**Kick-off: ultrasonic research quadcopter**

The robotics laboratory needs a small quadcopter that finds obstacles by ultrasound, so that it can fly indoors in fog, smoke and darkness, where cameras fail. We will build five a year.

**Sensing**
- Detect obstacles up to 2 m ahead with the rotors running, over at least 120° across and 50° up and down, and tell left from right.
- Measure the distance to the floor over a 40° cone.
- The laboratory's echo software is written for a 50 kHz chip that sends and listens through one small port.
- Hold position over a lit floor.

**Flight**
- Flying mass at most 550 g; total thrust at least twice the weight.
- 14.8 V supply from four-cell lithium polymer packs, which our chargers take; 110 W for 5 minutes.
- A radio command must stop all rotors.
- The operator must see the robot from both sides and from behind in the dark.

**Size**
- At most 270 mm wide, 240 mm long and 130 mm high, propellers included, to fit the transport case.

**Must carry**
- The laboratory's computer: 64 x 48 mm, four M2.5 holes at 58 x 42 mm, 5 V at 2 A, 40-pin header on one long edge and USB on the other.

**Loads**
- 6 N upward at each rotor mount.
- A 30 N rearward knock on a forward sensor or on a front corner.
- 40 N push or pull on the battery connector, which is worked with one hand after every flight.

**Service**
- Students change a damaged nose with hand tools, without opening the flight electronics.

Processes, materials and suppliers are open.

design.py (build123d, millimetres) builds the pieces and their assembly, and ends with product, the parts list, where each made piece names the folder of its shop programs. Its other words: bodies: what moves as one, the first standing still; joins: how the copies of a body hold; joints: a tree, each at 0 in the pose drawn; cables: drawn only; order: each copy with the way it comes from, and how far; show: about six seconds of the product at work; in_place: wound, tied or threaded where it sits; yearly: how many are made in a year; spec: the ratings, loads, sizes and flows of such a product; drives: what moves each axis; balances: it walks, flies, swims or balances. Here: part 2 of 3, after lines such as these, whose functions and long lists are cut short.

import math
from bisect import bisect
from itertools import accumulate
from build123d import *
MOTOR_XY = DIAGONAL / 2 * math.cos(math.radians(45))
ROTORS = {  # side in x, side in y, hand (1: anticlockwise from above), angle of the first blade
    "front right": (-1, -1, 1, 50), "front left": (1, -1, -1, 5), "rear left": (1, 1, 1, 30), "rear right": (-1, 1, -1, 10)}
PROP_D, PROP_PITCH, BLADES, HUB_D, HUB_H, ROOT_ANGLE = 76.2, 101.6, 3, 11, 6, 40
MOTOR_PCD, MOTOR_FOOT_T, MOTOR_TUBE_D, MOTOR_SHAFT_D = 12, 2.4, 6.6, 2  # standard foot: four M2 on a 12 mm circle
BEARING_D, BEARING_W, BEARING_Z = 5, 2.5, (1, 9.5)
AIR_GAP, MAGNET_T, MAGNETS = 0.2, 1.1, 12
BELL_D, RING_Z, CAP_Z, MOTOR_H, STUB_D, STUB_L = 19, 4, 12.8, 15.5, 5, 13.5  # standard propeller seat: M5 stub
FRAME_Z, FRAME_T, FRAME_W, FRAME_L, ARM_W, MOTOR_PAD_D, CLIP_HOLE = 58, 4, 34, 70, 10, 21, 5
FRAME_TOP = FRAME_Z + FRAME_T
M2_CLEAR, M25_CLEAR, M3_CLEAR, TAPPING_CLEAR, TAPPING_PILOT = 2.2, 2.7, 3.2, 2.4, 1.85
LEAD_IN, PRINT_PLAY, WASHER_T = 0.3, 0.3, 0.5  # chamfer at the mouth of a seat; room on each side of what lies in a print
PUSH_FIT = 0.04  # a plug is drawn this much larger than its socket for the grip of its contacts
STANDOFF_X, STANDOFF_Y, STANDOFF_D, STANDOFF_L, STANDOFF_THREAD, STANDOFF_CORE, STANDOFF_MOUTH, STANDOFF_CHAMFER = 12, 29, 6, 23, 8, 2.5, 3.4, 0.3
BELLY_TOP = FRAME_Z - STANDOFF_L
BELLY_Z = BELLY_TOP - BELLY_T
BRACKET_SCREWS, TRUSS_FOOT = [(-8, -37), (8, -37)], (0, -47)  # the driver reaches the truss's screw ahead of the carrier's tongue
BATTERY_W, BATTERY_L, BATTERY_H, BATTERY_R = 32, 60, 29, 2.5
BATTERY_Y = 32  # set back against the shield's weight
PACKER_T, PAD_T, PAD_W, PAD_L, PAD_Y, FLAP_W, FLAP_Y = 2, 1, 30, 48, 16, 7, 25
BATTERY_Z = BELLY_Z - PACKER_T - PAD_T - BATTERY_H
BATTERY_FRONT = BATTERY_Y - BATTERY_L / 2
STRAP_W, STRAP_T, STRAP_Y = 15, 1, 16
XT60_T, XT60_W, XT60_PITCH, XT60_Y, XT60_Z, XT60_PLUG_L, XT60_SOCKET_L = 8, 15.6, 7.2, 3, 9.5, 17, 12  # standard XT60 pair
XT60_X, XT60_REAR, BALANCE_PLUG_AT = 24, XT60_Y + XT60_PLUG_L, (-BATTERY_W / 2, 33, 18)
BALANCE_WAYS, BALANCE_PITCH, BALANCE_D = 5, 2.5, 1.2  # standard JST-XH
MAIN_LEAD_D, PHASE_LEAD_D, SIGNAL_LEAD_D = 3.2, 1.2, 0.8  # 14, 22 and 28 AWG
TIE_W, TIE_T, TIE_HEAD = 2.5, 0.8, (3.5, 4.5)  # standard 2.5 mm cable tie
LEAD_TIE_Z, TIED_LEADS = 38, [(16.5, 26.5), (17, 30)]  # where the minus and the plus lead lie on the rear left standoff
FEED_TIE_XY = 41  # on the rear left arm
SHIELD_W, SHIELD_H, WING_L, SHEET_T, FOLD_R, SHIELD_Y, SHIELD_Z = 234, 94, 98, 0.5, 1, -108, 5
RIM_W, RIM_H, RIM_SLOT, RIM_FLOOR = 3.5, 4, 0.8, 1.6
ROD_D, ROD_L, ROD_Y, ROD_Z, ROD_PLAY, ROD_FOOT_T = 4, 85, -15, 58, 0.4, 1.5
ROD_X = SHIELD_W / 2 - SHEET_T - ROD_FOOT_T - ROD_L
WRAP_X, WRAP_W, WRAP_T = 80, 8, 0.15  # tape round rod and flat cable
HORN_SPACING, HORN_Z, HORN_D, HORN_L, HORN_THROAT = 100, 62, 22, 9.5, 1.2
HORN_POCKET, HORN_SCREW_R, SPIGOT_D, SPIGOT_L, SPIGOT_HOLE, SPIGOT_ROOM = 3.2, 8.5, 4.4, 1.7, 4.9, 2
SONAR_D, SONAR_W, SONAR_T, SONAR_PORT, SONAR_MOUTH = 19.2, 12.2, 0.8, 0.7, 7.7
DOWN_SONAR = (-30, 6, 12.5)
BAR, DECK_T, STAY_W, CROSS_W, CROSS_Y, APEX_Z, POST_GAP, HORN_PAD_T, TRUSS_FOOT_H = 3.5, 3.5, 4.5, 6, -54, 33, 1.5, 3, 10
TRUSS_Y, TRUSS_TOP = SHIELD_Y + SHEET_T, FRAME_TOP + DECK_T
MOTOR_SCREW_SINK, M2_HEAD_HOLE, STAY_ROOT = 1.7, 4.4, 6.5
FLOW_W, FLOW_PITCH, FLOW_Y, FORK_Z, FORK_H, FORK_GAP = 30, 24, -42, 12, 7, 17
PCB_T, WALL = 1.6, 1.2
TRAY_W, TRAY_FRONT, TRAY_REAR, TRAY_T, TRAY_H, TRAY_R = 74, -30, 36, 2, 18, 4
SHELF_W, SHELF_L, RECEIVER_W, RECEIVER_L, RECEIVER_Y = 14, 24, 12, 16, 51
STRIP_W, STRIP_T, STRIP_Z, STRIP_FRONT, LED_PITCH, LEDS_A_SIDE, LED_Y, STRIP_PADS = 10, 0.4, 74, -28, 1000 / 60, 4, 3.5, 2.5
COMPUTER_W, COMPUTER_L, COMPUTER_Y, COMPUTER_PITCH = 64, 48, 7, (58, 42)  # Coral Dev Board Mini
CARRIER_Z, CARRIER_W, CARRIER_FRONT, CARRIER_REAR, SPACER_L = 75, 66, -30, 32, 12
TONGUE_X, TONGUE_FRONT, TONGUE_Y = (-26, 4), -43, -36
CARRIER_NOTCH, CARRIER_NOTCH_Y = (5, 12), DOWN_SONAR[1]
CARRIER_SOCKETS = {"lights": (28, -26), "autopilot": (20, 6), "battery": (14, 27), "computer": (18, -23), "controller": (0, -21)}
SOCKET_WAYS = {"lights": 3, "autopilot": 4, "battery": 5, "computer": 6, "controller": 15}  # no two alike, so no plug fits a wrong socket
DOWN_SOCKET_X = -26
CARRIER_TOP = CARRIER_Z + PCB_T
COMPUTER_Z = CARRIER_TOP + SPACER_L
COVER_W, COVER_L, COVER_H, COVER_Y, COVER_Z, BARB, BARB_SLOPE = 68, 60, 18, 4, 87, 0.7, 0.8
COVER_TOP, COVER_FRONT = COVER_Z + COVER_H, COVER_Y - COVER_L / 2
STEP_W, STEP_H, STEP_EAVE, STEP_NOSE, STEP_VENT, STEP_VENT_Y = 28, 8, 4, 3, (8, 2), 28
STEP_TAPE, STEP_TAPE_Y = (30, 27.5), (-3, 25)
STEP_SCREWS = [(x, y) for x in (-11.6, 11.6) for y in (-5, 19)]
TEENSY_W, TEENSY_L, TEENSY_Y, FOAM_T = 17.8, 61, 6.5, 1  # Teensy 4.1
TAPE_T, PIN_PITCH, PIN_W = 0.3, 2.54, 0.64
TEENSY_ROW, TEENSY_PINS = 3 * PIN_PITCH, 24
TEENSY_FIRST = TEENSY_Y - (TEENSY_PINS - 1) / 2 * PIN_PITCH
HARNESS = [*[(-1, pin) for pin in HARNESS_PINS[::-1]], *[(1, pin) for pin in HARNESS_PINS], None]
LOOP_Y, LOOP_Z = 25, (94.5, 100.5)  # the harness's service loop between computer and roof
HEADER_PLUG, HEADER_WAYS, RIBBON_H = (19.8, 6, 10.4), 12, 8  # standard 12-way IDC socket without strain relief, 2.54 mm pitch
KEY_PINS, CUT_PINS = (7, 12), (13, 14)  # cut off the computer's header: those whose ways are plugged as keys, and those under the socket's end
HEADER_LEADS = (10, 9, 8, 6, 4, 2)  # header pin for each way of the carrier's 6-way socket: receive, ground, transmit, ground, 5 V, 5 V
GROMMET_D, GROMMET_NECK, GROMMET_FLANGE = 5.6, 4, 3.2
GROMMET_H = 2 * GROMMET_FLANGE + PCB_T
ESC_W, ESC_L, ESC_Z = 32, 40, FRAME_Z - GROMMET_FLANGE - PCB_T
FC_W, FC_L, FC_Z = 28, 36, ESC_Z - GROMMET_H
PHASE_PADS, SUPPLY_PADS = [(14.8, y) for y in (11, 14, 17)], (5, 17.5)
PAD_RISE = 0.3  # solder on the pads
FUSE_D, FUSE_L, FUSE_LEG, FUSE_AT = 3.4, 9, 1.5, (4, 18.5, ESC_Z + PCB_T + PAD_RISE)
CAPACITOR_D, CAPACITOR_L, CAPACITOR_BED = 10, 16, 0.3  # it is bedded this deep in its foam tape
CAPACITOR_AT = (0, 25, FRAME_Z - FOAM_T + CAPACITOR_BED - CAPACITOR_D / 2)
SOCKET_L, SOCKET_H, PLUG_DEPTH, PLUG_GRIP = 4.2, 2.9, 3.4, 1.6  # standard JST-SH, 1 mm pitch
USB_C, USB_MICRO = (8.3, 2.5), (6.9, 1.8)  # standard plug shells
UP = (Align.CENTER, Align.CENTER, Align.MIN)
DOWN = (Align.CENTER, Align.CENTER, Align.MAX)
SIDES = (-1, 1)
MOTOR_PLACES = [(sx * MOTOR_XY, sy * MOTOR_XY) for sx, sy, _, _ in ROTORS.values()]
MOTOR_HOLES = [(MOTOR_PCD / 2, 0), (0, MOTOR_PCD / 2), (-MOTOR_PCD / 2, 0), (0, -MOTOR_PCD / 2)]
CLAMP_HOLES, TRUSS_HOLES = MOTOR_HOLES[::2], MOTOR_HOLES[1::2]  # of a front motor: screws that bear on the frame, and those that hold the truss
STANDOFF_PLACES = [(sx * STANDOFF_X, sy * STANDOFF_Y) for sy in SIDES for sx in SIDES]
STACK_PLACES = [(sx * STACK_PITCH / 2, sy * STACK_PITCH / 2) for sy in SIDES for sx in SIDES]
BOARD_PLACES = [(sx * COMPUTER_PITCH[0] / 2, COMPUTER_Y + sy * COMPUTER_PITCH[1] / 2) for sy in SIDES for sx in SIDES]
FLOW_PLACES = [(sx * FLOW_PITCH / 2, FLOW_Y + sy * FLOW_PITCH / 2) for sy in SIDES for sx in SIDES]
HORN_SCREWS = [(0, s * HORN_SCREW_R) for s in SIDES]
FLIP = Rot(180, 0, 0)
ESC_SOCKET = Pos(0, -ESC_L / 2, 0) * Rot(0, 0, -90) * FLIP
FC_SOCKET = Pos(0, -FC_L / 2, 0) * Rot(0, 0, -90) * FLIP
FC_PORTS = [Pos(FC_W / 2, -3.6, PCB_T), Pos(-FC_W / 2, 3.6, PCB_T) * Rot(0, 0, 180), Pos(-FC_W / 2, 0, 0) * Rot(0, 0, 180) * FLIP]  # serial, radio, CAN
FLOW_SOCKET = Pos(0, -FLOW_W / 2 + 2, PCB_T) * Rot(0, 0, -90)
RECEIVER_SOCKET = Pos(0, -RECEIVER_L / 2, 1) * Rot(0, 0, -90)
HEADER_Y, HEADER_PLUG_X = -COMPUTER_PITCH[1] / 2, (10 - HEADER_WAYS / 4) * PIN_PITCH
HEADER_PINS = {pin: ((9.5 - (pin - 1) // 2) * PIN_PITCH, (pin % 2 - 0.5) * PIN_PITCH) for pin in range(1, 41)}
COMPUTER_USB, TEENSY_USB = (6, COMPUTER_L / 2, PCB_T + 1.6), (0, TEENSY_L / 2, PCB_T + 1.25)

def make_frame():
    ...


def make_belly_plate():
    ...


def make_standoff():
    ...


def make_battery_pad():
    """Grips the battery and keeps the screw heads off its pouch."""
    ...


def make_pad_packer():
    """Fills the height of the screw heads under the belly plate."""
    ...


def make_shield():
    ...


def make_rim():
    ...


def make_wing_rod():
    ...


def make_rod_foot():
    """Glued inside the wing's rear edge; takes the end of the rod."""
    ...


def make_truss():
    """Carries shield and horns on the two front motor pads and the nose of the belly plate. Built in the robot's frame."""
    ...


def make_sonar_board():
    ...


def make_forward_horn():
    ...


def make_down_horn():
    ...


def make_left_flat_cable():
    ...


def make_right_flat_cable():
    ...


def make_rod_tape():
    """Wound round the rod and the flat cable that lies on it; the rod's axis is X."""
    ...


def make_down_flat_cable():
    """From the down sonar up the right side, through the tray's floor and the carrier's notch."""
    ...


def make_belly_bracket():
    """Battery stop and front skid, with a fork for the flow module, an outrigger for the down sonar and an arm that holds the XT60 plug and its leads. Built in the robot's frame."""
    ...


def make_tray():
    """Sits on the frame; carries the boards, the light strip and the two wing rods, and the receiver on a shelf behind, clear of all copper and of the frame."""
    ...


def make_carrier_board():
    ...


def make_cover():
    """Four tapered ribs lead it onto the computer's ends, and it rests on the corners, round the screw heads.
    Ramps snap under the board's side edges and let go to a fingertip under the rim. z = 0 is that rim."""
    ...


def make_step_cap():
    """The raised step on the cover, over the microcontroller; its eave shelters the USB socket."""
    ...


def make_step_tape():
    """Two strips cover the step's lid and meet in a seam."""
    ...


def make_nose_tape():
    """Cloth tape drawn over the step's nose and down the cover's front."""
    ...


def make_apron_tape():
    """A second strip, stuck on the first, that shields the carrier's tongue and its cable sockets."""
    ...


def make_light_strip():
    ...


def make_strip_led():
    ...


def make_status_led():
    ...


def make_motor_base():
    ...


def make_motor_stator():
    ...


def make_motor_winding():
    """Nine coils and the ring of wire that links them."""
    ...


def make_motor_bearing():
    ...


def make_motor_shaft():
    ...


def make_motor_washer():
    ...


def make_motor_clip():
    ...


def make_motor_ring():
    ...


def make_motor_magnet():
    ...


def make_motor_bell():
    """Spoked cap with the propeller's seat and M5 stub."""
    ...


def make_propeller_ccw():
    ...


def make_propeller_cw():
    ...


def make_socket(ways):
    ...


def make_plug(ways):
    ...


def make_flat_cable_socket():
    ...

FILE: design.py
def make_speed_controller():
    """Its phase pads face down, away from the frame, so that an iron reaches them from the side of the finished robot."""
    socket = make_socket(8)
    with BuildPart() as esc:
        with BuildSketch():
            RectangleRounded(ESC_W, ESC_L, 2)
        extrude(amount=PCB_T)
        with Locations(*STACK_PLACES):
            Hole(GROMMET_NECK / 2)
        with Locations((0, 0, PCB_T)):
            with GridLocations(4.4, 4.4, 6, 2):
                Box(3.3, 3.3, 1, align=UP)  # power transistors
            with GridLocations(4.4, 4.4, 2, 6):
                Box(3.3, 3.3, 1, align=UP)
        with Locations(*[(sx * x, sy * y) for x, y in PHASE_PADS for sx in SIDES for sy in SIDES]):
            Box(2, 2.2, PAD_RISE, align=DOWN)  # phase pads
        with Locations((0, 11.5, 0)):
            Box(6.4, 3.2, 0.9, align=DOWN)  # current shunt
        with GridLocations(7, 9, 2, 2):
            Box(5, 5, 0.9, align=DOWN)  # one controller for each motor
        with Locations(*[(s * SUPPLY_PADS[0], SUPPLY_PADS[1]) for s in SIDES]):
            with Locations((0, 0, PCB_T / 2)):
                Box(6, 4, PCB_T + 2 * PAD_RISE)  # supply pads, on both faces
        with Locations(ESC_SOCKET):
            add(socket)
    return esc.part


def make_flight_controller():
    wide, narrow = make_socket(8), make_socket(4)
    with BuildPart() as fc:
        with BuildSketch():
            RectangleRounded(FC_W, FC_L, 2)
        extrude(amount=PCB_T)
        with Locations(*STACK_PLACES):
            Hole(GROMMET_NECK / 2)
        Box(10, 10, 1.4, align=DOWN)  # processor
        with Locations((0, 0, PCB_T), (-6, 0, PCB_T), (0, 12, PCB_T)):
            Box(3, 3, 1, align=UP)  # gyro, barometer, regulator
        with BuildSketch(Plane.YZ.offset(FC_W / 2)):  # USB-C
            with Locations((0, -1.5)):
                SlotOverall(9, 3.2)
                SlotOverall(*USB_C, mode=Mode.SUBTRACT)
        extrude(amount=-7)
        with Locations(FC_SOCKET):
            add(wide)
        with Locations(*FC_PORTS):
            add(narrow)
    return fc.part


def make_grommet():
    with BuildPart() as grommet:
        Cylinder(GROMMET_D / 2, GROMMET_H, align=UP)
        chamfer(grommet.edges().filter_by(GeomType.CIRCLE), 0.9)
        with BuildSketch(Plane.XY.offset(GROMMET_FLANGE)):
            Circle(GROMMET_D / 2)
            Circle((GROMMET_NECK + PUSH_FIT) / 2, mode=Mode.SUBTRACT)
        extrude(amount=PCB_T, mode=Mode.SUBTRACT)
        Hole(2 / 2)
    return grommet.part


def make_capacitor():
    """Along +Y from its sealed end; the legs lie on the speed controller's supply pads."""
    reach, rise = CAPACITOR_AT[1] - SUPPLY_PADS[1] + 1.5, ESC_Z - PAD_RISE - CAPACITOR_AT[2]
    with BuildPart() as capacitor:
        Cylinder(CAPACITOR_D / 2, CAPACITOR_L, rotation=(-90, 0, 0), align=UP)
        fillet(capacitor.edges().filter_by(GeomType.CIRCLE), 0.6)
        for s in SIDES:
            with BuildSketch(Plane.YZ.offset(s * 2.5)):
                Polygon((0, -0.3), (0, 0.3), (-1.5, 0.3), (-4.5, rise), (-reach, rise), (-reach, rise - 0.6), (-4.8, rise - 0.6), (-1.8, -0.3), align=None)
            extrude(amount=0.3, both=True)
    return capacitor.part


def make_feed_fuse():
    """Stands on the speed controller's plus pad, at the very start of the carrier's feed."""
    with BuildPart() as fuse:
        Box(2.5, 0.6, 0.6, align=UP)
        Cylinder(0.3, FUSE_LEG, align=UP)
        with Locations((0, 0, FUSE_LEG)):
            Cylinder(FUSE_D / 2, FUSE_L, align=UP)
        fillet(fuse.edges().filter_by(GeomType.CIRCLE).sort_by(SortBy.RADIUS)[-2:], 0.6)
    return fuse.part


def make_flow_module():
    socket = make_socket(4)
    with BuildPart() as flow:
        with BuildSketch():
            RectangleRounded(FLOW_W, FLOW_W, 2)
        extrude(amount=PCB_T)
        with GridLocations(FLOW_PITCH, FLOW_PITCH, 2, 2):
            Hole(M2_CLEAR / 2)
        with Locations((-5, -5, 0)):
            Box(8, 8, 2, align=DOWN)
            Cylinder(3, 6, align=DOWN)  # lens
        with Locations((5.5, -6, 0)):
            Box(8, 12, 7.5, align=DOWN)  # light gauge
        with Locations((0, 5, PCB_T)):
            Box(7, 7, 1, align=UP)
        with Locations(FLOW_SOCKET):
            add(socket)
    return flow.part


def make_receiver():
    socket = make_socket(4)
    with BuildPart() as receiver:
        Box(RECEIVER_W, RECEIVER_L, 1, align=UP)
        with Locations((-2, 0, 1)):
            Box(5, 5, 1, align=UP)
        with Locations((3.5, 0, 1)):
            Box(2.5, 3, 1.5, align=UP)  # bind button
        with Locations((0, RECEIVER_L / 2 - 2, 1)):
            Box(5, 3, 5, align=UP)  # ceramic aerial
        with Locations(RECEIVER_SOCKET):
            add(socket)
    return receiver.part


def make_computer():
    rear = Plane.XZ.offset(-COMPUTER_L / 2)
    with BuildPart() as computer:
        with BuildSketch():
            RectangleRounded(COMPUTER_W, COMPUTER_L, 3)
        extrude(amount=PCB_T)
        with GridLocations(*COMPUTER_PITCH, 2, 2):
            Hole(M25_CLEAR / 2)
        with Locations((0, HEADER_Y, PCB_T)):  # standard 40-pin header, 2.54 mm pitch
            Box(19.4 * PIN_PITCH, 2 * PIN_PITCH, 2.5, align=UP)
            with Locations(*[at for pin, at in HEADER_PINS.items() if pin not in KEY_PINS + CUT_PINS]):
                Box(PIN_W, PIN_W, 8.5, align=UP)
        with Locations((-6, 0, PCB_T)):
            Box(30, 24, 2.4, align=UP)  # shield can over processor and memory
        with Locations((18, 0, PCB_T)):
            Box(10, 15, 1.6, align=UP)  # neural accelerator
        with Locations((-17.5, COMPUTER_L / 2 - 3.5, PCB_T), (18.5, COMPUTER_L / 2 - 3.5, PCB_T)):
            Box(7, 7, 3.4, align=UP)  # video and audio sockets
        with BuildSketch(rear):
            with Locations(*[(s * COMPUTER_USB[0], COMPUTER_USB[2] - 0.1) for s in SIDES]):
                Rectangle(9.2, 3.6)
        extrude(amount=7.3)
        with BuildSketch(rear):
            with Locations(*[(s * COMPUTER_USB[0], COMPUTER_USB[2]) for s in SIDES]):
                SlotOverall(*USB_C)
        extrude(amount=6.2, mode=Mode.SUBTRACT)
    return computer.part


def make_header_plug():
    """A low socket whose wires leave at the side. One plugged way in each row meets a pin wherever it is turned or shifted."""
    width = HEADER_PLUG[1]
    with BuildPart() as plug:
        Box(*HEADER_PLUG, align=UP)
        with Locations((0, width / 2, 0)):
            Box(3.8, 0.8, 6, align=(Align.CENTER, Align.MIN, Align.MIN))  # polarising rib
        with Locations((0, -width / 2, RIBBON_H)):
            Box(HEADER_WAYS * PIN_PITCH / 2, 1, 1, mode=Mode.SUBTRACT)  # mouth for the wires
        with Locations(*[(x - HEADER_PLUG_X, y) for pin, (x, y) in HEADER_PINS.items() if pin <= HEADER_WAYS and pin not in KEY_PINS]):
            Box(PIN_W - PUSH_FIT, PIN_W - PUSH_FIT, 6.5, align=UP, mode=Mode.SUBTRACT)
    return plug.part


def make_microcontroller():
    rear = Plane.XZ.offset(-TEENSY_L / 2)
    with BuildPart() as teensy:
        Box(TEENSY_W, TEENSY_L, PCB_T, align=UP)
        with GridLocations(2 * TEENSY_ROW, PIN_PITCH, 2, TEENSY_PINS):
            Hole(1 / 2)
        with Locations((0, 0, PCB_T)):
            Box(12, 12, 1.3, align=UP)  # processor
        with Locations((0, -TEENSY_L / 2 + 7, PCB_T)):
            Box(12, 11.5, 1.6, align=UP)  # card holder
        with Locations((0, TEENSY_L / 2 - 2.75, PCB_T)):
            Box(7.6, 5.5, 2.5, align=UP)
        with BuildSketch(rear):
            with Locations((TEENSY_USB[0], TEENSY_USB[2])):
                Rectangle(*USB_MICRO)
        extrude(amount=4.5, mode=Mode.SUBTRACT)
    return teensy.part


def make_foam_tape():
    with BuildPart() as tape:
        Box(12, 16, FOAM_T, align=UP)
    return tape.part


def make_usb_c_plug():
    """Right-angle plug; the mouth of its socket is the plane y = 0."""
    with BuildPart() as plug:
        with BuildSketch(Plane.XZ):
            SlotOverall(*[v + PUSH_FIT for v in USB_C])
        extrude(amount=6.2)
        with BuildSketch(Plane.XZ):
            SlotOverall(11, 5)
        extrude(amount=-12)
    return plug.part


def make_micro_usb_plug():
    with BuildPart() as plug:
        with BuildSketch(Plane.XZ):
            Rectangle(*[v + PUSH_FIT for v in USB_MICRO])
        extrude(amount=4.5)
        with BuildSketch(Plane.XZ):
            SlotOverall(10, 4.4)
        extrude(amount=-6)
    return plug.part


# ---------------------------------------------------------------- battery
def make_battery():
    with BuildPart() as battery:
        Box(BATTERY_W, BATTERY_L, BATTERY_H, align=UP)
        fillet(battery.edges(), BATTERY_R)
    return battery.part


def make_battery_strap():
    """Round battery and belly plate; on the right it also holds the balance lead down, out of the rotor's reach."""
    height, half = BELLY_TOP - BATTERY_Z, BATTERY_W / 2
    over_lead = -half - BALANCE_D - 0.1
    with BuildSketch(Plane.XZ) as inner:
        Polygon((half, 0), (half, height), (-half, height), (over_lead, 27), (over_lead, 11), (-half, 0), align=None)
        fillet(inner.vertices().group_by(Axis.Y)[0], BATTERY_R)
    with BuildPart() as strap:
        extrude(offset(inner.sketch, STRAP_T, mode=Mode.PRIVATE), STRAP_W / 2, both=True)
        extrude(inner.sketch, STRAP_W / 2, both=True, mode=Mode.SUBTRACT)
    return strap.part


def xt60_section(shrink=0):
    """Across the plug, keyed by the two cut corners at its minus pole."""
    with BuildSketch(Plane.XZ) as section:
        Rectangle(XT60_T - 2 * shrink, XT60_W - 2 * shrink)
        chamfer(section.vertices().group_by(Axis.Y)[-1], 2.5 - shrink / 2)
    return section.sketch


def make_xt60_plug():
    """The half on the speed controller's lead, along +Y from its mouth."""
    body, mouth = xt60_section(), xt60_section(0.9)
    with BuildPart() as plug:
        extrude(body, XT60_PLUG_L, dir=(0, 1, 0))
        extrude(mouth, 7.5, dir=(0, 1, 0), mode=Mode.SUBTRACT)
        with BuildSketch(Plane.XZ):
            with GridLocations(1, XT60_PITCH, 1, 2):
                Circle(3.5 / 2)
        extrude(amount=-7.5)
        with Locations(*[(XT60_T / 2, y, 0) for y in (10, 12, 14)]):
            Box(0.8, 1, 9, mode=Mode.SUBTRACT)  # finger grips
    return plug.part


def make_xt60_socket():
    body, nose = xt60_section(), xt60_section(0.9)
    with BuildPart() as socket:
        extrude(body, XT60_SOCKET_L, dir=(0, -1, 0))
        extrude(nose, 7.5, dir=(0, 1, 0))
        with BuildSketch(Plane.XZ):
            with GridLocations(1, XT60_PITCH, 1, 2):
                Circle((3.5 - PUSH_FIT) / 2)
        extrude(amount=-7.5, mode=Mode.SUBTRACT)
        with Locations(*[(XT60_T / 2, y, 0) for y in (-4, -6, -8)]):
            Box(0.8, 1, 9, mode=Mode.SUBTRACT)
    return socket.part


def make_balance_plug():
    with BuildPart() as plug:
        Box(4.5, 7.5, 14.8, align=(Align.MAX, Align.CENTER, Align.CENTER))
        with Locations((-2.25, 3.75, 0)):
            with Locations(*[(0, 0, BALANCE_PITCH * (k - BALANCE_WAYS // 2)) for k in range(BALANCE_WAYS)]):
                Box(1.2, 6, 1.2, mode=Mode.SUBTRACT)
    return plug.part


def cable_tie(bundle, head):
    """Drawn tight round the outline of a bundle; head: where its lock sits on the band, facing its own +X."""
    with BuildPart() as tie:
        extrude(offset(bundle, TIE_T, mode=Mode.PRIVATE), TIE_W / 2, both=True)
        with Locations(head):
            Box(TIE_HEAD[0], TIE_HEAD[1], TIE_HEAD[1], align=(Align.MIN, Align.CENTER, Align.CENTER))
        extrude(bundle, TIE_HEAD[1] / 2, both=True, mode=Mode.SUBTRACT)
    return tie.part


def make_lead_tie():
    """Lashes both battery leads to the rear left standoff, whose axis is Z, where they pass the rotors' plane."""
    rounds = [(Vector(0, 0), STANDOFF_D / 2), *[(Vector(x - STANDOFF_X, y - STANDOFF_Y), MAIN_LEAD_D / 2 + 0.4) for x, y in TIED_LEADS]]
    with BuildSketch() as bundle:
        corners = []
        for (a, ra), (b, rb) in zip(rounds, rounds[1:] + rounds[:1]):
            out = (b - a).normalized().rotate(Axis.Z, -math.degrees(math.acos((ra - rb) / (b - a).length)))
            corners += [a + out * ra, b + out * rb]
            with Locations(a):
                Circle(ra)
        Polygon(*corners, align=None)
    return cable_tie(bundle.sketch, Rot(0, 0, 120) * Pos(STANDOFF_D / 2, 0))


def make_feed_tie():
    """Round the rear left arm, with the carrier's feed on top and the motor's wires below; the arm runs along Z, and y = 0 is its underside."""
    with BuildSketch() as bundle:
        side = [(2.3, -PHASE_LEAD_D - 0.3), (ARM_W / 2, 0), (ARM_W / 2, FRAME_T), (2, FRAME_T + SIGNAL_LEAD_D + 0.1)]
        Polygon(*side, *[(-x, y) for x, y in reversed(side)], align=None)
    return cable_tie(bundle.sketch, Pos(ARM_W / 2, FRAME_T / 2))


# ---------------------------------------------------------------- fasteners
def socket_screw(d, length, head_d, head_h, key, domed):
    with BuildPart() as screw:
        Cylinder(head_d / 2, head_h, align=UP)
        top = screw.edges().sort_by(Axis.Z)[-1]
        fillet(top, head_h - 0.25) if domed else chamfer(top, 0.15)
        Cylinder(d / 2, length, align=DOWN)
        with BuildSketch(Plane.XY.offset(head_h)):
            RegularPolygon(key / 2, 6, major_radius=False)
        extrude(amount=-0.6 * head_h, mode=Mode.SUBTRACT)
    return screw.part


def make_m2_screw(length):
    return socket_screw(2, length, 3.8, 2, 1.5, False)


def make_m25_screw(length):
    return socket_screw(2.5, length, 4.7, 1.4, 1.5, True)


def make_m3_screw(length):
    return socket_screw(3, length, 5.7, 1.65, 2, True)


def make_tapping_screw():
    with BuildPart() as screw:
        with BuildSketch(Plane.XZ):
            Polygon((0, -6.5), (0.2, -6.5), (1.1, -4.7), (1.1, 0), (2.1, 0), (2.1, 1.05), (1.4, 1.8), (0, 1.8), align=None)
        revolve(axis=Axis.Z)
        with Locations((0, 0, 1.8)):
            for angle in (0, 90):
                Box(2.2, 0.5, 1, rotation=(0, 0, angle), align=DOWN, mode=Mode.SUBTRACT)
    return screw.part


def make_lock_nut(d, flats, hexagon, height):
    with BuildPart() as nut:
        with BuildSketch():
            RegularPolygon(flats / 2, 6, major_radius=False)
        extrude(amount=hexagon)
        Cylinder(0.47 * flats, height, align=UP)
        fillet(nut.edges().sort_by(Axis.Z)[-1], 0.1 * d)
        Hole(d / 2)
    return nut.part


def make_m3_washer():
    with BuildPart() as washer:
        Cylinder(7 / 2, WASHER_T, align=UP)
        Hole(M3_CLEAR / 2)
    return washer.part


def make_insert(d):
    with BuildPart() as insert:
        Cylinder((d + 1) / 2, 4, align=DOWN)
        Hole(d / 2)
    return insert.part


def make_board_spacer():
    with BuildPart() as spacer:
        with BuildSketch():
            RegularPolygon(4.5 / 2, 6, major_radius=False)
        extrude(amount=SPACER_L)
        Cylinder(2.5 / 2, 6, align=DOWN)
        with Locations((0, 0, SPACER_L)):
            Hole(2.5 / 2, 6)
    return spacer.part


# ---------------------------------------------------------------- places
MOTORS = [Pos(sx * MOTOR_XY, sy * MOTOR_XY, FRAME_Z) * Rot(0, 0, math.degrees(math.atan2(-sy, -sx))) * FLIP for sx, sy, _, _ in ROTORS.values()]
PROP_Z = FRAME_Z - MOTOR_H - HUB_H
PROPS = {hand: [Pos(sx * MOTOR_XY, sy * MOTOR_XY, PROP_Z) * Rot(0, 0, angle) for sx, sy, h, angle in ROTORS.values() if h == hand] for hand in SIDES}
FORWARD_HORNS = [Pos(s * HORN_SPACING / 2, SHIELD_Y, HORN_Z) * Rot(90, 0, 0) * Rot(0, 0, 90 - 90 * s) for s in SIDES]
DOWN_HORN = Pos(*DOWN_SONAR) * Rot(0, 180, 0)
HORNS = [*FORWARD_HORNS, DOWN_HORN]
ESC, FC, FLOW = Pos(0, 0, ESC_Z), Pos(0, 0, FC_Z), Pos(0, FLOW_Y, FORK_Z - PCB_T)
RECEIVER, COMPUTER, TEENSY = Pos(0, RECEIVER_Y, FRAME_TOP + TRAY_T + FOAM_T), Pos(0, COMPUTER_Y, COMPUTER_Z), Pos(0, TEENSY_Y, COVER_TOP + FOAM_T)
FOAM_TAPES = [RECEIVER, TEENSY * Pos(0, -10), TEENSY * Pos(0, 16), Pos(0, STANDOFF_Y, FRAME_Z) * Rot(0, 0, 90)]  # the last holds the capacitor
SONARS = [place * Pos(0, 0, HORN_POCKET) * FLIP for place in HORNS]
CARRIER_PORTS = {SOCKET_WAYS[name]: Pos(x, y + SOCKET_H / 2, CARRIER_TOP + SOCKET_L) * Rot(0, 0, 90) * Rot(0, -90, 0) for name, (x, y) in CARRIER_SOCKETS.items()}
FLEX_PORTS = [(TONGUE_X[0], TONGUE_Y, 180), (TONGUE_X[1], TONGUE_Y, 0), (DOWN_SOCKET_X, CARRIER_NOTCH_Y, 180)]  # right, left, down: mouth and the way it faces
FLEX_SOCKETS = [*[place * Pos(SONAR_MOUTH, 0, SONAR_T) for place in SONARS], *[Pos(x, y, CARRIER_TOP) * Rot(0, 0, angle) for x, y, angle in FLEX_PORTS]]
LED_ROW = [LED_PITCH * (k - (LEDS_A_SIDE - 1) / 2) for k in range(LEDS_A_SIDE)]
LEDS = [*[Pos(s * (TRAY_W / 2 + STRIP_T), LED_Y + u, STRIP_Z) * Rot(0, s * 90, 0) for s in SIDES for u in LED_ROW],
        *[Pos(u, TRAY_REAR + STRIP_T, STRIP_Z) * Rot(-90, 0, 0) for u in LED_ROW]]

if __name__ == "__main__":
    base, stator, winding, bearing = make_motor_base(), make_motor_stator(), make_motor_winding(), make_motor_bearing()
    bell, ring, magnet, shaft, washer, clip = make_motor_bell(), make_motor_ring(), make_motor_magnet(), make_motor_shaft(), make_motor_washer(), make_motor_clip()
    ccw, cw, prop_nut, stack_nut = make_propeller_ccw(), make_propeller_cw(), make_lock_nut(5, 8, 4.7, 6.2), make_lock_nut(2, 4, 1.6, 2.2)
    standoff, rim, rod, foot, forward_horn, sonar = make_standoff(), make_rim(), make_wing_rod(), make_rod_foot(), make_forward_horn(), make_sonar_board()
    grommet, spacer, led, status, foam = make_grommet(), make_board_spacer(), make_strip_led(), make_status_led(), make_foam_tape()
    flex_socket, plug_4, plug_8 = make_flat_cable_socket(), make_plug(4), make_plug(8)
    m2 = {n: make_m2_screw(n) for n in (6, 8, 25)}
    m3 = {n: make_m3_screw(n) for n in (6, 8, 12, 16)}
    m3_washer, wrap, step_tape = make_m3_washer(), make_rod_tape(), make_step_tape()
    m25, tapping, inserts = make_m25_screw(6), make_tapping_screw(), {d: make_insert(d) for d in (2, 2.5, 3)}
    assembly = Compound(children=[
        Pos(0, 0, FRAME_Z) * make_frame(),  # Frame-1
        Pos(0, 0, BELLY_Z) * make_belly_plate(),  # Belly plate-1
        *[Pos(x, y, BELLY_TOP) * standoff for x, y in STANDOFF_PLACES],  # Standoff
        *[Pos(x, y, BELLY_Z) * FLIP * m3[8] for x, y in STANDOFF_PLACES],  # Belly screw
        *[Pos(x, y, FRAME_TOP + TRAY_T + WASHER_T) * m3[12] for x, y in STANDOFF_PLACES],  # Tray screw
        *[Pos(*at) * m3_washer for at in (*[(x, y, FRAME_TOP + TRAY_T) for x, y in STANDOFF_PLACES], (*TRUSS_FOOT, BELLY_TOP + TRUSS_FOOT_H))],  # Washer
        *[place * base for place in MOTORS],  # Motor base
        *[place * stator for place in MOTORS],  # Motor stator
        *[place * winding for place in MOTORS],  # Motor winding
        *[place * Pos(0, 0, z) * bearing for place in MOTORS for z in BEARING_Z],  # Motor bearing
        *[place * bell for place in MOTORS],  # Motor bell
        *[place * ring for place in MOTORS],  # Motor ring
        *[place * Rot(0, 0, k * 360 / MAGNETS) * magnet for place in MOTORS for k in range(MAGNETS)],  # Motor magnet
        *[place * shaft for place in MOTORS],  # Motor shaft
        *[place * washer for place in MOTORS],  # Motor washer
        *[place * clip for place in MOTORS],  # Motor clip
        *[Pos(x + u, y + v, TRUSS_TOP - MOTOR_SCREW_SINK) * m2[8] for x, y in MOTOR_PLACES[:2] for u, v in TRUSS_HOLES],  # Truss pad screw
        *[Pos(x + u, y + v, FRAME_TOP) * m2[6] for x, y in MOTOR_PLACES for u, v in (CLAMP_HOLES if y < 0 else MOTOR_HOLES)],  # Motor screw
        *[place * ccw for place in PROPS[1]],  # Propeller CCW
        *[place * cw for place in PROPS[-1]],  # Propeller CW
        *[Pos(x, y, PROP_Z) * FLIP * prop_nut for x, y in MOTOR_PLACES],  # Propeller nut
        *[Pos(x, y, FRAME_TOP) * m2[25] for x, y in STACK_PLACES],  # Stack screw
        *[Pos(x, y, z - GROMMET_FLANGE) * grommet for z in (ESC_Z, FC_Z) for x, y in STACK_PLACES],  # Grommet
        *[Pos(x, y, FC_Z - GROMMET_FLANGE) * FLIP * stack_nut for x, y in STACK_PLACES],  # Stack nut
        ESC * make_speed_controller(),  # Speed controller-1
        Pos(*CAPACITOR_AT) * make_capacitor(),  # Capacitor-1
        Pos(*FUSE_AT) * make_feed_fuse(),  # Feed fuse-1
        FC * make_flight_controller(),  # Flight controller-1
        FC * Pos(3, -FC_L / 2 + 1.5, PCB_T) * status,  # Green LED-1
        *[place * plug_8 for place in (ESC * ESC_SOCKET, FC * FC_SOCKET)],  # Plug 8-way
        *[place * plug_4 for place in (*[FC * port for port in FC_PORTS], FLOW * FLOW_SOCKET, RECEIVER * RECEIVER_SOCKET, CARRIER_PORTS[4])],  # Plug 4-way
        make_belly_bracket(),  # Belly bracket-1
        *[Pos(x, y, BELLY_Z) * inserts[3] for x, y in (*BRACKET_SCREWS, TRUSS_FOOT)],  # Insert M3
        *[Pos(x, y, BELLY_TOP) * m3[6] for x, y in BRACKET_SCREWS],  # Bracket screw
        *[Pos(x, y, FORK_Z) * FLIP * inserts[2] for x, y in FLOW_PLACES],  # Insert M2
        FLOW * make_flow_module(),  # Flow module-1
        FLOW * Pos(-5.5, -FLOW_W / 2 + 3, PCB_T) * status,  # Blue LED-1
        *[Pos(x, y, FORK_Z - PCB_T) * FLIP * m2[6] for x, y in FLOW_PLACES],  # Flow screw
        make_truss(),  # Truss-1
        Pos(*TRUSS_FOOT, BELLY_TOP + TRUSS_FOOT_H + WASHER_T) * m3[16],  # Truss screw-1
        Pos(0, SHIELD_Y, SHIELD_Z + RIM_FLOOR) * make_shield(),  # Shield-1
        Pos(0, SHIELD_Y, SHIELD_Z) * rim,  # Rim-1
        Pos(0, SHIELD_Y, SHIELD_Z + SHIELD_H) * Rot(0, 180, 0) * rim,  # Rim-2
        *[Pos(s * ROD_X, ROD_Y, ROD_Z) * Rot(0, s * 90, 0) * rod for s in SIDES],  # Wing rod
        *[Pos(s * (SHIELD_W / 2 - SHEET_T), ROD_Y, ROD_Z) * Rot(0, -s * 90, 0) * foot for s in SIDES],  # Rod foot
        *[place * forward_horn for place in FORWARD_HORNS],  # Forward horn
        DOWN_HORN * make_down_horn(),  # Down horn-1
        *[place * sonar for place in SONARS],  # Sonar board
        *[place * flex_socket for place in FLEX_SOCKETS],  # Flat cable socket
        *[place * Pos(x, y, -SHEET_T - HORN_PAD_T) * FLIP * tapping for place in HORNS for x, y in HORN_SCREWS],  # Horn screw
        make_right_flat_cable(),  # Right flat cable-1
        make_left_flat_cable(),  # Left flat cable-1
        *[Pos(s * WRAP_X, ROD_Y, ROD_Z) * wrap for s in SIDES],  # Rod tape
        make_down_flat_cable(),  # Down flat cable-1
        Pos(0, 0, FRAME_TOP) * make_tray(),  # Tray-1
        *[Pos(x, y, CARRIER_Z) * inserts[2.5] for x, y in BOARD_PLACES],  # Insert M2.5
        Pos(0, 0, STRIP_Z) * make_light_strip(),  # Light strip-1
        *[place * led for place in LEDS],  # Strip LED
        RECEIVER * make_receiver(),  # Receiver-1
        *[place * Pos(0, 0, -FOAM_T) * foam for place in FOAM_TAPES],  # Foam tape
        Pos(0, 0, CARRIER_Z) * make_carrier_board(),  # Carrier board-1
        CARRIER_PORTS[3] * make_socket(3),  # Socket 3-way-1
        CARRIER_PORTS[4] * make_socket(4),  # Socket 4-way-1
        CARRIER_PORTS[5] * make_socket(5),  # Socket 5-way-1
        CARRIER_PORTS[6] * make_socket(6),  # Socket 6-way-1
        CARRIER_PORTS[15] * make_socket(15),  # Socket 15-way-1
        CARRIER_PORTS[3] * make_plug(3),  # Plug 3-way-1
        CARRIER_PORTS[5] * make_plug(5),  # Plug 5-way-1
        CARRIER_PORTS[6] * make_plug(6),  # Plug 6-way-1
        CARRIER_PORTS[15] * make_plug(15),  # Plug 15-way-1

        *[Pos(x, y, CARRIER_TOP) * spacer for x, y in BOARD_PLACES],  # Board spacer
        COMPUTER * make_computer(),  # Computer-1
        *[Pos(x, y, COMPUTER_Z + PCB_T) * m25 for x, y in BOARD_PLACES],  # Computer screw
        COMPUTER * Pos(HEADER_PLUG_X, HEADER_Y, PCB_T + 2.5) * make_header_plug(),  # Header plug-1
        Pos(0, 0, COVER_Z) * make_cover(),  # Cover-1
        TEENSY * make_microcontroller(),  # Microcontroller-1
        Pos(0, 0, COVER_TOP) * make_step_cap(),  # Step cap-1
        *[Pos(x, y, COVER_TOP - WALL) * FLIP * tapping for x, y in STEP_SCREWS],  # Cap screw
        COMPUTER * Pos(*COMPUTER_USB) * make_usb_c_plug(),  # USB-C plug-1
        TEENSY * Pos(*TEENSY_USB) * make_micro_usb_plug(),  # Micro USB plug-1
        *[Pos(0, y, COVER_TOP + STEP_H) * step_tape for y in STEP_TAPE_Y],  # Step tape
        make_nose_tape(),  # Nose tape-1
        make_apron_tape(),  # Apron tape-1
        Pos(0, 0, BELLY_Z - PACKER_T) * make_pad_packer(),  # Pad packer-1
        Pos(0, 0, BATTERY_Z + BATTERY_H) * make_battery_pad(),  # Battery pad-1
        Pos(0, BATTERY_Y, BATTERY_Z) * make_battery(),  # Battery-1
        Pos(0, STRAP_Y, BATTERY_Z) * make_battery_strap(),  # Battery strap-1
        Pos(XT60_X, XT60_Y, XT60_Z) * make_xt60_plug(),  # XT60 plug-1
        Pos(XT60_X, XT60_Y, XT60_Z) * make_xt60_socket(),  # XT60 socket-1
        Pos(*BALANCE_PLUG_AT) * make_balance_plug(),  # Balance plug-1
        Pos(STANDOFF_X, STANDOFF_Y, LEAD_TIE_Z) * make_lead_tie(),  # Lead tie-1
        Pos(FEED_TIE_XY, FEED_TIE_XY, FRAME_Z) * Rot(0, 0, 135) * Rot(90, 0, 0) * make_feed_tie(),  # Feed tie-1
    ])

# ---------------------------------------------------------------- product
def copies(piece, count, first=1):
    return [f"{piece}-{k}" for k in range(first, first + count)]


def motor_parts(k, names):
    each = {"Motor bearing": len(BEARING_Z), "Motor magnet": MAGNETS}
    return [c for name in names for c in copies(name, each.get(name, 1), k * each.get(name, 1) + 1)]


def put(names, way, travel):
    return {"put": [names] if isinstance(names, str) else names, "from": way, "travel": travel}


def spin(right, left, seconds, steady=True):
    return {"move": {name: 360 * (left if sx > 0 else right) for name, (sx, _, _, _) in ROTORS.items()}, "seconds": seconds, "steady": steady}


def lead(d, finish, first, last, *points):
    """A cable through these points, which leaves along first and arrives along last."""
    p = [Vector(q) for q in points]
    ways = [Vector(first), *[(b - a).normalized() + (c - b).normalized() for a, b, c in zip(p, p[1:], p[2:])], Vector(last)]
    return {"d": d, "finish": finish, "through": [["airframe", list(q), list(w.normalized())] for q, w in zip(p, ways)]}


def u_turn(start, end, out):
    """Points on the half circle from start to end that bulges toward out."""
    middle, half = (Vector(start) + Vector(end)) / 2, (Vector(start) - Vector(end)) / 2
    return [middle + half * math.cos(a) + Vector(out) * half.length * math.sin(a) for a in (math.radians(45 * k) for k in range(5))]


def side_by_side(count, across, first, last, *points):
    """The points of so many wires that lie at their plug's pitch along one way; across: the way the row lies at the start and at the end."""
    middle = lead(0, None, first, last, *points)["through"]
    row, end, rows = Vector(across[0]), Vector(across[1]), []
    for k, (_, _, way) in enumerate(middle):
        row += (end - row) * (k / (len(middle) - 1)) ** 3
        row = (row - Vector(way) * row.dot(Vector(way))).normalized()
        rows.append(row)
    return [[Vector(p) + r * (k - (count - 1) / 2) for p, r in zip(points, rows)] for k in range(count)]


def loom(colours, across, first, last, *points):
    """Signal wires side by side, None for an empty way."""
    return [lead(SIGNAL_LEAD_D, colour, first, last, *way) for colour, way in zip(colours, side_by_side(len(colours), across, first, last, *points)) if colour]


def phase_lead(sx, sy, k):
    """One of the three wires from a motor, along the underside of its arm and round the speed controller's edge, to its pad."""
    side, z, under = k - 1, FRAME_Z - 0.9, ESC_Z - PAD_RISE - PHASE_LEAD_D / 2
    along = lambda u, drop=0: (sx * (u - side), sy * (u + side), z - drop)
    pad_x, pad_y = PHASE_PADS[k]
    return lead(PHASE_LEAD_D, RUBBER, (-sx, -sy, 0), (-sx, 0, 0), along(MOTOR_XY - 6.4, 0.3), along(42), along(30), (sx * (21.5 - side), sy * (pad_y + 4), under + 1.8), (sx * pad_x, sy * pad_y, under))


def balance_lead(k):
    """One of the wires from the battery's front, under the strap, to the balance plug."""
    x, y, z = BALANCE_PLUG_AT
    beside, start, end = x - BALANCE_D / 2 - 0.05, 23 + k * BALANCE_D, z + BALANCE_PITCH * (k - BALANCE_WAYS // 2)
    return lead(BALANCE_D, RUBBER if k else RED, NY, PY, *u_turn((beside + 10, BATTERY_FRONT, start), (beside, BATTERY_FRONT, start), NY),
                (beside, BATTERY_FRONT + 2, start), (beside, 19, end + 1), (beside, 23, end), (x - 2.25, y - 3.75, end))


def carrier_feed():
    """Two wires from the fuse and two from the minus pad: up through the frame, out of the tray's side, through the tie on the arm, and behind the tray to the carrier."""
    (x, y), (fuse_x, fuse_y, pad_z), on_arm = CARRIER_SOCKETS["battery"], FUSE_AT, FRAME_TOP + SIGNAL_LEAD_D / 2
    diagonal, along = Vector(1, 1, 0), lambda u, rise=0: (FEED_TIE_XY + u, FEED_TIE_XY + u, on_arm + rise)
    inward = side_by_side(4, (PY, (-1, 1, 0)), PX, diagonal, (20, 20, 67), (33, 20.5, 66), (39.5, 26, 64.5), (39.3, 35, 63.2), along(-1, 0.1), along(0))
    outward = side_by_side(4, ((-1, 1, 0), PX), diagonal, NZ, along(0), along(1.5, 0.1), (45.5, 45.5, 67), (42, 44, 73.5), (31, 43, 76.5), (22, 41.5, 80), (x + 2, 36.5, 85), (x, y + 3, 85.8))
    wires = []
    for k, (s, u) in enumerate(((1, -2), (1, -1), (-1, 1), (-1, 2))):  # pole, and way from the plug's middle
        apart = k % 2 - 0.5
        start = [(fuse_x, fuse_y + apart, pad_z + FUSE_LEG + FUSE_L), (fuse_x + 4, fuse_y + apart, 69.5)] if s > 0 else [(-fuse_x, fuse_y + apart, pad_z), (-2.5, 21 + apart, 64), (4, 22.5 + apart, 68)]
        wires.append(lead(SIGNAL_LEAD_D, RED if s > 0 else RUBBER, PZ, NZ, *start, *inward[k], *outward[k][1:], (x + u, y, PLUG_TOP)))
    return wires


def harness_lead(way, row, pin):
    """From the carrier's 15-way plug over the computer's header, round the service loop, and up through the cover into one of the microcontroller's pins."""
    (x, y), (low, high) = CARRIER_SOCKETS["controller"], LOOP_Z
    x, end_x, end_y = x + way - len(HARNESS) // 2, row * TEENSY_ROW, TEENSY_FIRST + pin * PIN_PITCH
    return lead(SIGNAL_LEAD_D, WHITE, PZ, PZ, (x, y, PLUG_TOP), (x, y, high - 4.5), (x, y + 5, high), (x, y + 10, high), (x, y + 23, low), *u_turn((x, LOOP_Y, low), (x, LOOP_Y, high), PY),
                *[(x, end_y + abs(end_x - x) + before, high) for before in (7, 5)], ((x + 5 * end_x) / 6, end_y + 1.8, high + 0.8), (end_x, end_y, COVER_TOP + FOAM_T))


def header_lead(way, pin):
    """From the carrier's 6-way plug up inside the cover's front wall into the header plug's side."""
    (x, y), z = CARRIER_SOCKETS["computer"], COMPUTER_Z + PCB_T + 2.5 + RIBBON_H
    end_x = HEADER_PLUG_X + ((HEADER_WAYS + 1) / 2 - pin) * PIN_PITCH / 2
    return lead(SIGNAL_LEAD_D, WHITE, PZ, PY, (x + way - (len(HEADER_LEADS) - 1) / 2, y, PLUG_TOP), (end_x, y + 0.5, z - 5), (end_x, COMPUTER_Y + HEADER_Y - HEADER_PLUG[1] / 2 + 0.5, z))


def light_leads():
    """From the carrier to the strip's pads: data (middle) across the front to its right end, ground (bottom) and 5 V (top) to its left end."""
    x, y = CARRIER_SOCKETS["lights"]
    outside, pad_y = TRAY_W / 2 + STRIP_T + SIGNAL_LEAD_D / 2, STRIP_FRONT + 2.5
    return [lead(SIGNAL_LEAD_D, WHITE, PZ, (0.4, 0, -1), (x - 1, y, PLUG_TOP), (x - 5, y - 2, 86.2), (10, y - 2, 85), (-22, y - 2, 84.5), (-34, y + 1, 84.5), (-outside - 2, y + 0.5, 80.5), (-outside, pad_y, STRIP_Z)),
            lead(SIGNAL_LEAD_D, WHITE, PZ, (-0.5, 1, 0), (x, y, PLUG_TOP), (28.5, -28, 85), (29.5, -32, 83.5), (32, -31.5, 77), (37.5, -30.5, 74), (outside, pad_y, STRIP_Z - STRIP_PADS)),
            lead(SIGNAL_LEAD_D, WHITE, PZ, (-0.5, 1, 0), (x + 1, y, PLUG_TOP), (30, -27.5, 85), (34, -31.5, 83.5), (36, -32, 80.5), (38, -30.5, 79), (outside, pad_y, STRIP_Z + STRIP_PADS))]


MOTOR, STRIP, PACK = "1507 brushless outrunner motor 3800 rpm/V 14.8 V 22 A", "flexible LED light strip WS2812B-V5 5 V, 60 a metre", "LiPo battery 4S 14.8 V 850 mAh 120C"
FC_UNIT, FLOW_UNIT = "flight controller board 20 x 20, 14.8 V in, 5 V 2 A out", "optical flow sensor module, CAN, 5 V"
FIXED = ["Motor base", "Motor stator", "Motor winding", "Motor bearing"]
TURNING = ["Motor bell", "Motor ring", "Motor magnet", "Motor shaft", "Motor washer", "Motor clip"]
PROPELLERS = ["Propeller CCW-1", "Propeller CW-1", "Propeller CCW-2", "Propeller CW-2"]
BLACK, WHITE, RED, RUBBER, ANODISED = "#26272a plastic", "#eeeef2 plastic", "#c8281e rubber", "black rubber", "black anodised aluminium"
IVORY = "#ddd5c0 plastic"
FLAT_CABLES = ["Right flat cable-1", "Left flat cable-1", "Down flat cable-1"]
CARRIER_PLUGS = {n: f"Plug {n}-way-{6 if n == 4 else 1}" for n in CARRIER_PORTS}
PLUS_Z, MINUS_Z, UNDER_PADS = XT60_Z - XT60_PITCH / 2, XT60_Z + XT60_PITCH / 2, ESC_Z - PAD_RISE - MAIN_LEAD_D / 2
FC_PORT_Z, PLUG_TOP = FC_Z + PCB_T + SOCKET_H / 2, CARRIER_TOP + SOCKET_L + PLUG_GRIP
FLOW_PLUG_Y, CAN_Z = FLOW_Y - FLOW_W / 2 + 2 - PLUG_GRIP, (37, 20)  # the CAN lead's height over the belly plate and over the flow module
TEENSY_USB_Z, COMPUTER_USB_Z = COVER_TOP + FOAM_T + TEENSY_USB[2], COMPUTER_Z + COMPUTER_USB[2]
PX, NX, PY, NY, PZ, NZ = (1, 0, 0), (-1, 0, 0), (0, 1, 0), (0, -1, 0), (0, 0, 1), (0, 0, -1)
made = lambda folder, material, finish, **more: {"folder": folder, "material": material, "finish": finish, **more}
unit = lambda name, material, finish, grams, **more: {"bought": name, "material": material, "finish": finish, "grams": grams, **more}
screw = lambda size: {"bought": size, "finish": "blackened steel"}
thread = lambda male, d, pitch, a, b: {"male": male, "d": d, "pitch": pitch, "from": a, "to": b}
FOOT_HOLES = [(sx * MOTOR_PCD / 2 / math.sqrt(2), sy * MOTOR_PCD / 2 / math.sqrt(2)) for sx in SIDES for sy in SIDES]
FLAT_CABLE, TIE = "flat flexible cable, 12-way, 0.5 mm pitch, contacts on opposite sides", "cable tie 2.5 x 100"

product = {
    "name": "Ultrasonic research quadcopter",
    "yearly": 5,
    "balances": True,
    "pieces": {
        "Frame": made("frame", "aluminium 7075-T6", ANODISED),
        "Belly plate": made("belly_plate", "aluminium 7075-T6", ANODISED),
        "Wing rod": made("wing_rod", "aluminium 7075-T6", ANODISED),
        "Standoff": made("standoff", "aluminium 6061-T6", ANODISED),
        "Shield": made("shield", "PET", "clear"),
        "Rim": made("rim", "PETG", BLACK),
        "Rod foot": made("rod_foot", "PETG", WHITE),
        "Truss": made("truss", "PA12", "#3c4252 plastic"),
        "Forward horn": made("forward_horn", "resin", "#18191b plastic"),
        "Down horn": made("down_horn", "resin", "#18191b plastic"),
        "Sonar board": made("sonar_board", "FR4", "green plastic"),
        "Belly bracket": made("belly_bracket", "PA12", "#34353a plastic"),
        "Tray": made("tray", "PA12", BLACK),
        "Carrier board": made("carrier_board", "FR4", "green plastic"),
        "Cover": made("cover", "PETG", "#303236 plastic"),
        "Step cap": made("step_cap", "PETG", "#303236 plastic"),
        "Pad packer": made("pad_packer", "rubber", RUBBER),
        "Battery pad": made("battery_pad", "rubber", "black rubber"),
        "Motor base": unit(MOTOR, "aluminium 7075-T6", "#3a3b3e paint", 1.7, threads=[thread(False, 2, 0.4, (x, y, 0), (x, y, MOTOR_FOOT_T)) for x, y in FOOT_HOLES]),
        "Motor stator": unit(MOTOR, "electrical steel M270-35A", "steel", 4),
        "Motor winding": unit(MOTOR, "copper", "copper", 2.5),
        "Motor bearing": unit(MOTOR, "bearing steel 100Cr6", "steel", 0.2),
        "Motor bell": unit(MOTOR, "aluminium 7075-T6", "#3a3b3e paint", 1.9, threads=[thread(True, STUB_D, 0.8, (0, 0, MOTOR_H + 4), (0, 0, MOTOR_H + STUB_L))]),
        "Motor ring": unit(MOTOR, "steel C45", "#3a3b3e paint", 2.4),
        "Motor magnet": unit(MOTOR, "neodymium", "nickel", 0.18),
        "Motor shaft": unit(MOTOR, "stainless steel 420", "steel", 0.4),
        "Motor washer": unit(MOTOR, "brass C260", "brass", 0.01),
        "Motor clip": unit(MOTOR, "spring steel", "blackened steel", 0.02),
        "Propeller CCW": unit("three-blade propeller 3 x 4 inch, anticlockwise, 5 mm bore", "PC", "#e0323c plastic", 1.5),
        "Propeller CW": unit("three-blade propeller 3 x 4 inch, clockwise, 5 mm bore", "PC", "#e0323c plastic", 1.5),
        "Speed controller": unit("four-channel brushless speed controller board 40 A, 3S to 6S, 20 x 20, with current sensor", "FR4", "#1c1d20 plastic", 12),
        "Capacitor": unit("electrolytic capacitor 470 uF 35 V", "aluminium 1050-H14", "#22252e plastic", 2),
        "Feed fuse": unit("axial wire-ended fuse 4 A, breaks 300 A at 32 V, in heat-shrink sleeve", "PET", BLACK, 0.3),
        "Flight controller": unit(FC_UNIT, "FR4", "#1c1d20 plastic", 6),
        "Green LED": unit(FC_UNIT, "PC", "#3cf050 plastic", 0.01),
        "Flow module": unit(FLOW_UNIT, "FR4", "#2e2f34 plastic", 5),
        "Blue LED": unit(FLOW_UNIT, "PC", "#4664ff plastic", 0.01),
        "Receiver": unit("radio receiver board 2.4 GHz, 5 V", "FR4", "#1c1d20 plastic", 1),
        "Computer": unit("single-board computer Coral Dev Board Mini, 5 V 2 A", "FR4", "#1c1d20 plastic", 26),
        "Microcontroller": unit("microcontroller board Teensy 4.1, 5 V", "FR4", "green plastic", 7),
        "Light strip": unit(STRIP, "PET", "#e6201e plastic", 2),
        "Strip LED": unit(STRIP, "PC", "#ffb43c plastic", 0.1),
        "Battery": unit(PACK, "lithium polymer", "#2c2c30 plastic", 102),
        "Balance plug": unit(PACK, "PA6", WHITE, 0.5),
        # The XT60 socket comes soldered to the battery's leads and is listed apart
        "XT60 socket": unit("XT60 connector 60 A, 180 A in bursts, female", "PA6", "#f5a01e plastic", 3.5),
        "XT60 plug": unit("XT60 connector 60 A, 180 A in bursts, male", "PA6", "#f5a01e plastic", 3.5),
        "Battery strap": unit("hook-and-loop battery strap 15 x 180", "fabric", "black fabric", 2.5, flexible=True),
        "Right flat cable": unit(FLAT_CABLE + ", 290 long", "PET", WHITE, 1.2, flexible=True),
        "Left flat cable": unit(FLAT_CABLE + ", 320 long", "PET", WHITE, 1.3, flexible=True),
        "Down flat cable": unit(FLAT_CABLE + ", 85 long", "PET", WHITE, 0.4, flexible=True),
        "Nose tape": unit("cloth tape 38 mm, self-adhesive", "fabric", "#303236 plastic", 0.6, flexible=True),
        "Step tape": unit("cloth tape 30 mm, self-adhesive", "fabric", "#44484e plastic", 0.2, flexible=True),
        "Apron tape": unit("cloth tape 25 mm, self-adhesive", "fabric", "#44484e plastic", 0.4, flexible=True),
        "Rod tape": unit("clear tape 8 mm, self-adhesive", "PET", "clear", 0.03, flexible=True),
        "Lead tie": unit(TIE, "PA6", BLACK, 0.1, flexible=True),
        "Feed tie": unit(TIE, "PA6", BLACK, 0.1, flexible=True),
        "Foam tape": unit("double-sided foam tape 12 mm", "foam", "grey foam", 0.05),
        **{f"Plug {n}-way": unit(f"JST-SH plug, {n}-way", "PBT-GF30", WHITE, 0.02 * n) for n in (*CARRIER_PORTS, 8)},
        **{f"Socket {n}-way": unit(f"JST-SH socket, {n}-way, top entry", "PBT-GF30", IVORY, 0.04 * n) for n in CARRIER_PORTS},
        "Flat cable socket": unit("flat cable socket, slide lock, top contact, 12-way, 0.5 mm pitch", "PBT-GF30", IVORY, 0.15),
        "Header plug": unit("IDC socket 2 x 6, 2.54 mm pitch, without strain relief, with two keying plugs", "PBT-GF30", BLACK, 1.2),
        "USB-C plug": unit("USB-C plug, right-angle", "PVC", BLACK, 1.5),
        "Micro USB plug": unit("micro USB plug, right-angle", "PVC", BLACK, 1),
        "Grommet": unit("silicone stack grommet M2 x 8", "silicone", "#3c64c8 rubber", 0.15),
        "Board spacer": unit("hexagon spacer M2.5 x 12, male-female", "aluminium 6061-T6", ANODISED, 0.6,
                             threads=[thread(True, 2.5, 0.45, (0, 0, 0), (0, 0, -6)), thread(False, 2.5, 0.45, (0, 0, SPACER_L), (0, 0, SPACER_L - 6))]),
        # Screws that go into metal take medium threadlocker; those that bear on nylon are tightened to 0.25 N m (M3) or 0.04 N m (M2)
        "Belly screw": screw("ISO7380 M3x8"), "Tray screw": screw("ISO7380 M3x12"), "Bracket screw": screw("ISO7380 M3x6"), "Truss screw": screw("ISO7380 M3x16"),
        "Truss pad screw": screw("ISO4762 M2x8"), "Motor screw": screw("ISO4762 M2x6"), "Stack screw": screw("ISO4762 M2x25"), "Flow screw": screw("ISO4762 M2x6"),
        "Computer screw": screw("ISO7380 M2.5x6"), "Horn screw": screw("TAPPING 2.2x6.5"), "Cap screw": screw("TAPPING 2.2x6.5"),
        "Propeller nut": screw("ISO7040 M5"), "Stack nut": screw("ISO10511 M2"), "Washer": screw("ISO7089 M3"),
        "Insert M3": {"bought": "INSERT M3x4"}, "Insert M2.5": {"bought": "INSERT M2.5x4"}, "Insert M2": {"bought": "INSERT M2x4"},
    },
    "bodies": {"airframe": ["Frame-1"],
               **{f"{name} rotor": [*motor_parts(k, TURNING), PROPELLERS[k], f"Propeller nut-{k + 1}"] for k, name in enumerate(ROTORS)}},
    "joins": [
        # The inserts are melted in with a hot tip and hold by their knurls
        *[[c, "Belly bracket-1", "press"] for c in (*copies("Insert M3", 3), *copies("Insert M2", 4))],
        *[[c, "Tray-1", "press"] for c in copies("Insert M2.5", 4)],
        # Rims, rods, sonar boards and the XT60 plug take epoxy; the rod feet take hot glue, which peels off the shield; the flat cables are taped to it
        *[[c, "Shield-1", "glue"] for c in (*copies("Rim", 2), *copies("Rod foot", 2), "Right flat cable-1", "Left flat cable-1")],
        *[[f"Wing rod-{k}", other, "glue"] for k in (1, 2) for other in ("Tray-1", f"Rod foot-{k}")],
        *[[board, horn_copy, "glue"] for board, horn_copy in zip(copies("Sonar board", 3), ("Forward horn-1", "Forward horn-2", "Down horn-1"))],
        # Grommets are buttoned into their holes and held by their flanges, and plugs by their sprung contacts
        *[[c, "Speed controller-1", "press"] for c in (*copies("Grommet", 4), "Plug 8-way-1")],
        *[[c, "Flight controller-1", "press"] for c in (*copies("Grommet", 4, 5), "Plug 8-way-2", *copies("Plug 4-way", 3))],
        *[[f"Socket {n}-way-1", other, how] for n, plug in CARRIER_PLUGS.items() for other, how in (("Carrier board-1", "solder"), (plug, "press"))],
        *[[c, board, "solder"] for c, board in zip(copies("Flat cable socket", 6), (*copies("Sonar board", 3), *["Carrier board-1"] * 3))],
        *[[cable, c, "press"] for c, cable in zip(copies("Flat cable socket", 6), FLAT_CABLES * 2)],  # clamped by the slide lock
        *[[c, "Light strip-1", "solder"] for c in copies("Strip LED", len(LEDS))],
        ["Green LED-1", "Flight controller-1", "solder"], ["Blue LED-1", "Flow module-1", "solder"],
        ["Plug 4-way-4", "Flow module-1", "press"], ["Plug 4-way-5", "Receiver-1", "press"],
        ["Header plug-1", "Computer-1", "press"], ["USB-C plug-1", "Computer-1", "press"], ["Micro USB plug-1", "Microcontroller-1", "press"],
        *[[f"Rod tape-{k}", other, "glue"] for k in (1, 2) for other in (f"Wing rod-{k}", FLAT_CABLES[k - 1])],
        ["Foam tape-4", "Frame-1", "glue"], ["Foam tape-4", "Capacitor-1", "glue"],
        ["Capacitor-1", "Speed controller-1", "solder"], ["Feed fuse-1", "Speed controller-1", "solder"], ["Light strip-1", "Tray-1", "glue"],
        ["Foam tape-1", "Tray-1", "glue"], ["Foam tape-1", "Receiver-1", "glue"],
        *[[c, other, "glue"] for c in copies("Foam tape", 2, 2) for other in ("Cover-1", "Microcontroller-1")],
        ["Cover-1", "Computer-1", "snap"], ["Nose tape-1", "Cover-1", "glue"], ["Apron tape-1", "Nose tape-1", "glue"],
        *[[c, "Step cap-1", "glue"] for c in copies("Step tape", 2)],
        ["Pad packer-1", "Belly plate-1", "glue"], ["Battery pad-1", "Pad packer-1", "glue"],
        ["Battery strap-1", "Belly plate-1", "tie"], ["Battery strap-1", "Battery-1", "tie"],  # drawn tight through its buckle and closed by hook and loop
        ["XT60 plug-1", "Belly bracket-1", "glue"], ["XT60 socket-1", "XT60 plug-1", "press"],
        ["Lead tie-1", "Standoff-4", "tie"], ["Feed tie-1", "Frame-1", "tie"],
    ],
    "joints": [{"name": name, "type": "hinge", "on": "airframe", "moves": f"{name} rotor", "at": (sx * MOTOR_XY, sy * MOTOR_XY, FRAME_Z), "axis": (0, 0, hand)}
               for name, (sx, sy, hand, _) in ROTORS.items()],
    # Direct drive at 2.5 mN m per ampere: 10 A steady, 22 A peak. A rotor hovers at about 22,000 rpm and 0.01 N m; at full throttle it pulls
    # about 4 N at 40,000 rpm and 0.033 N m (13 A), so the peak flows only for the tenth of a second in which it speeds up
    "drives": [{"joint": name, "by": [f"Motor stator-{k + 1}", f"Motor bell-{k + 1}"], "rated": 0.025, "peak": 0.055, "speed": 240000} for k, name in enumerate(ROTORS)],
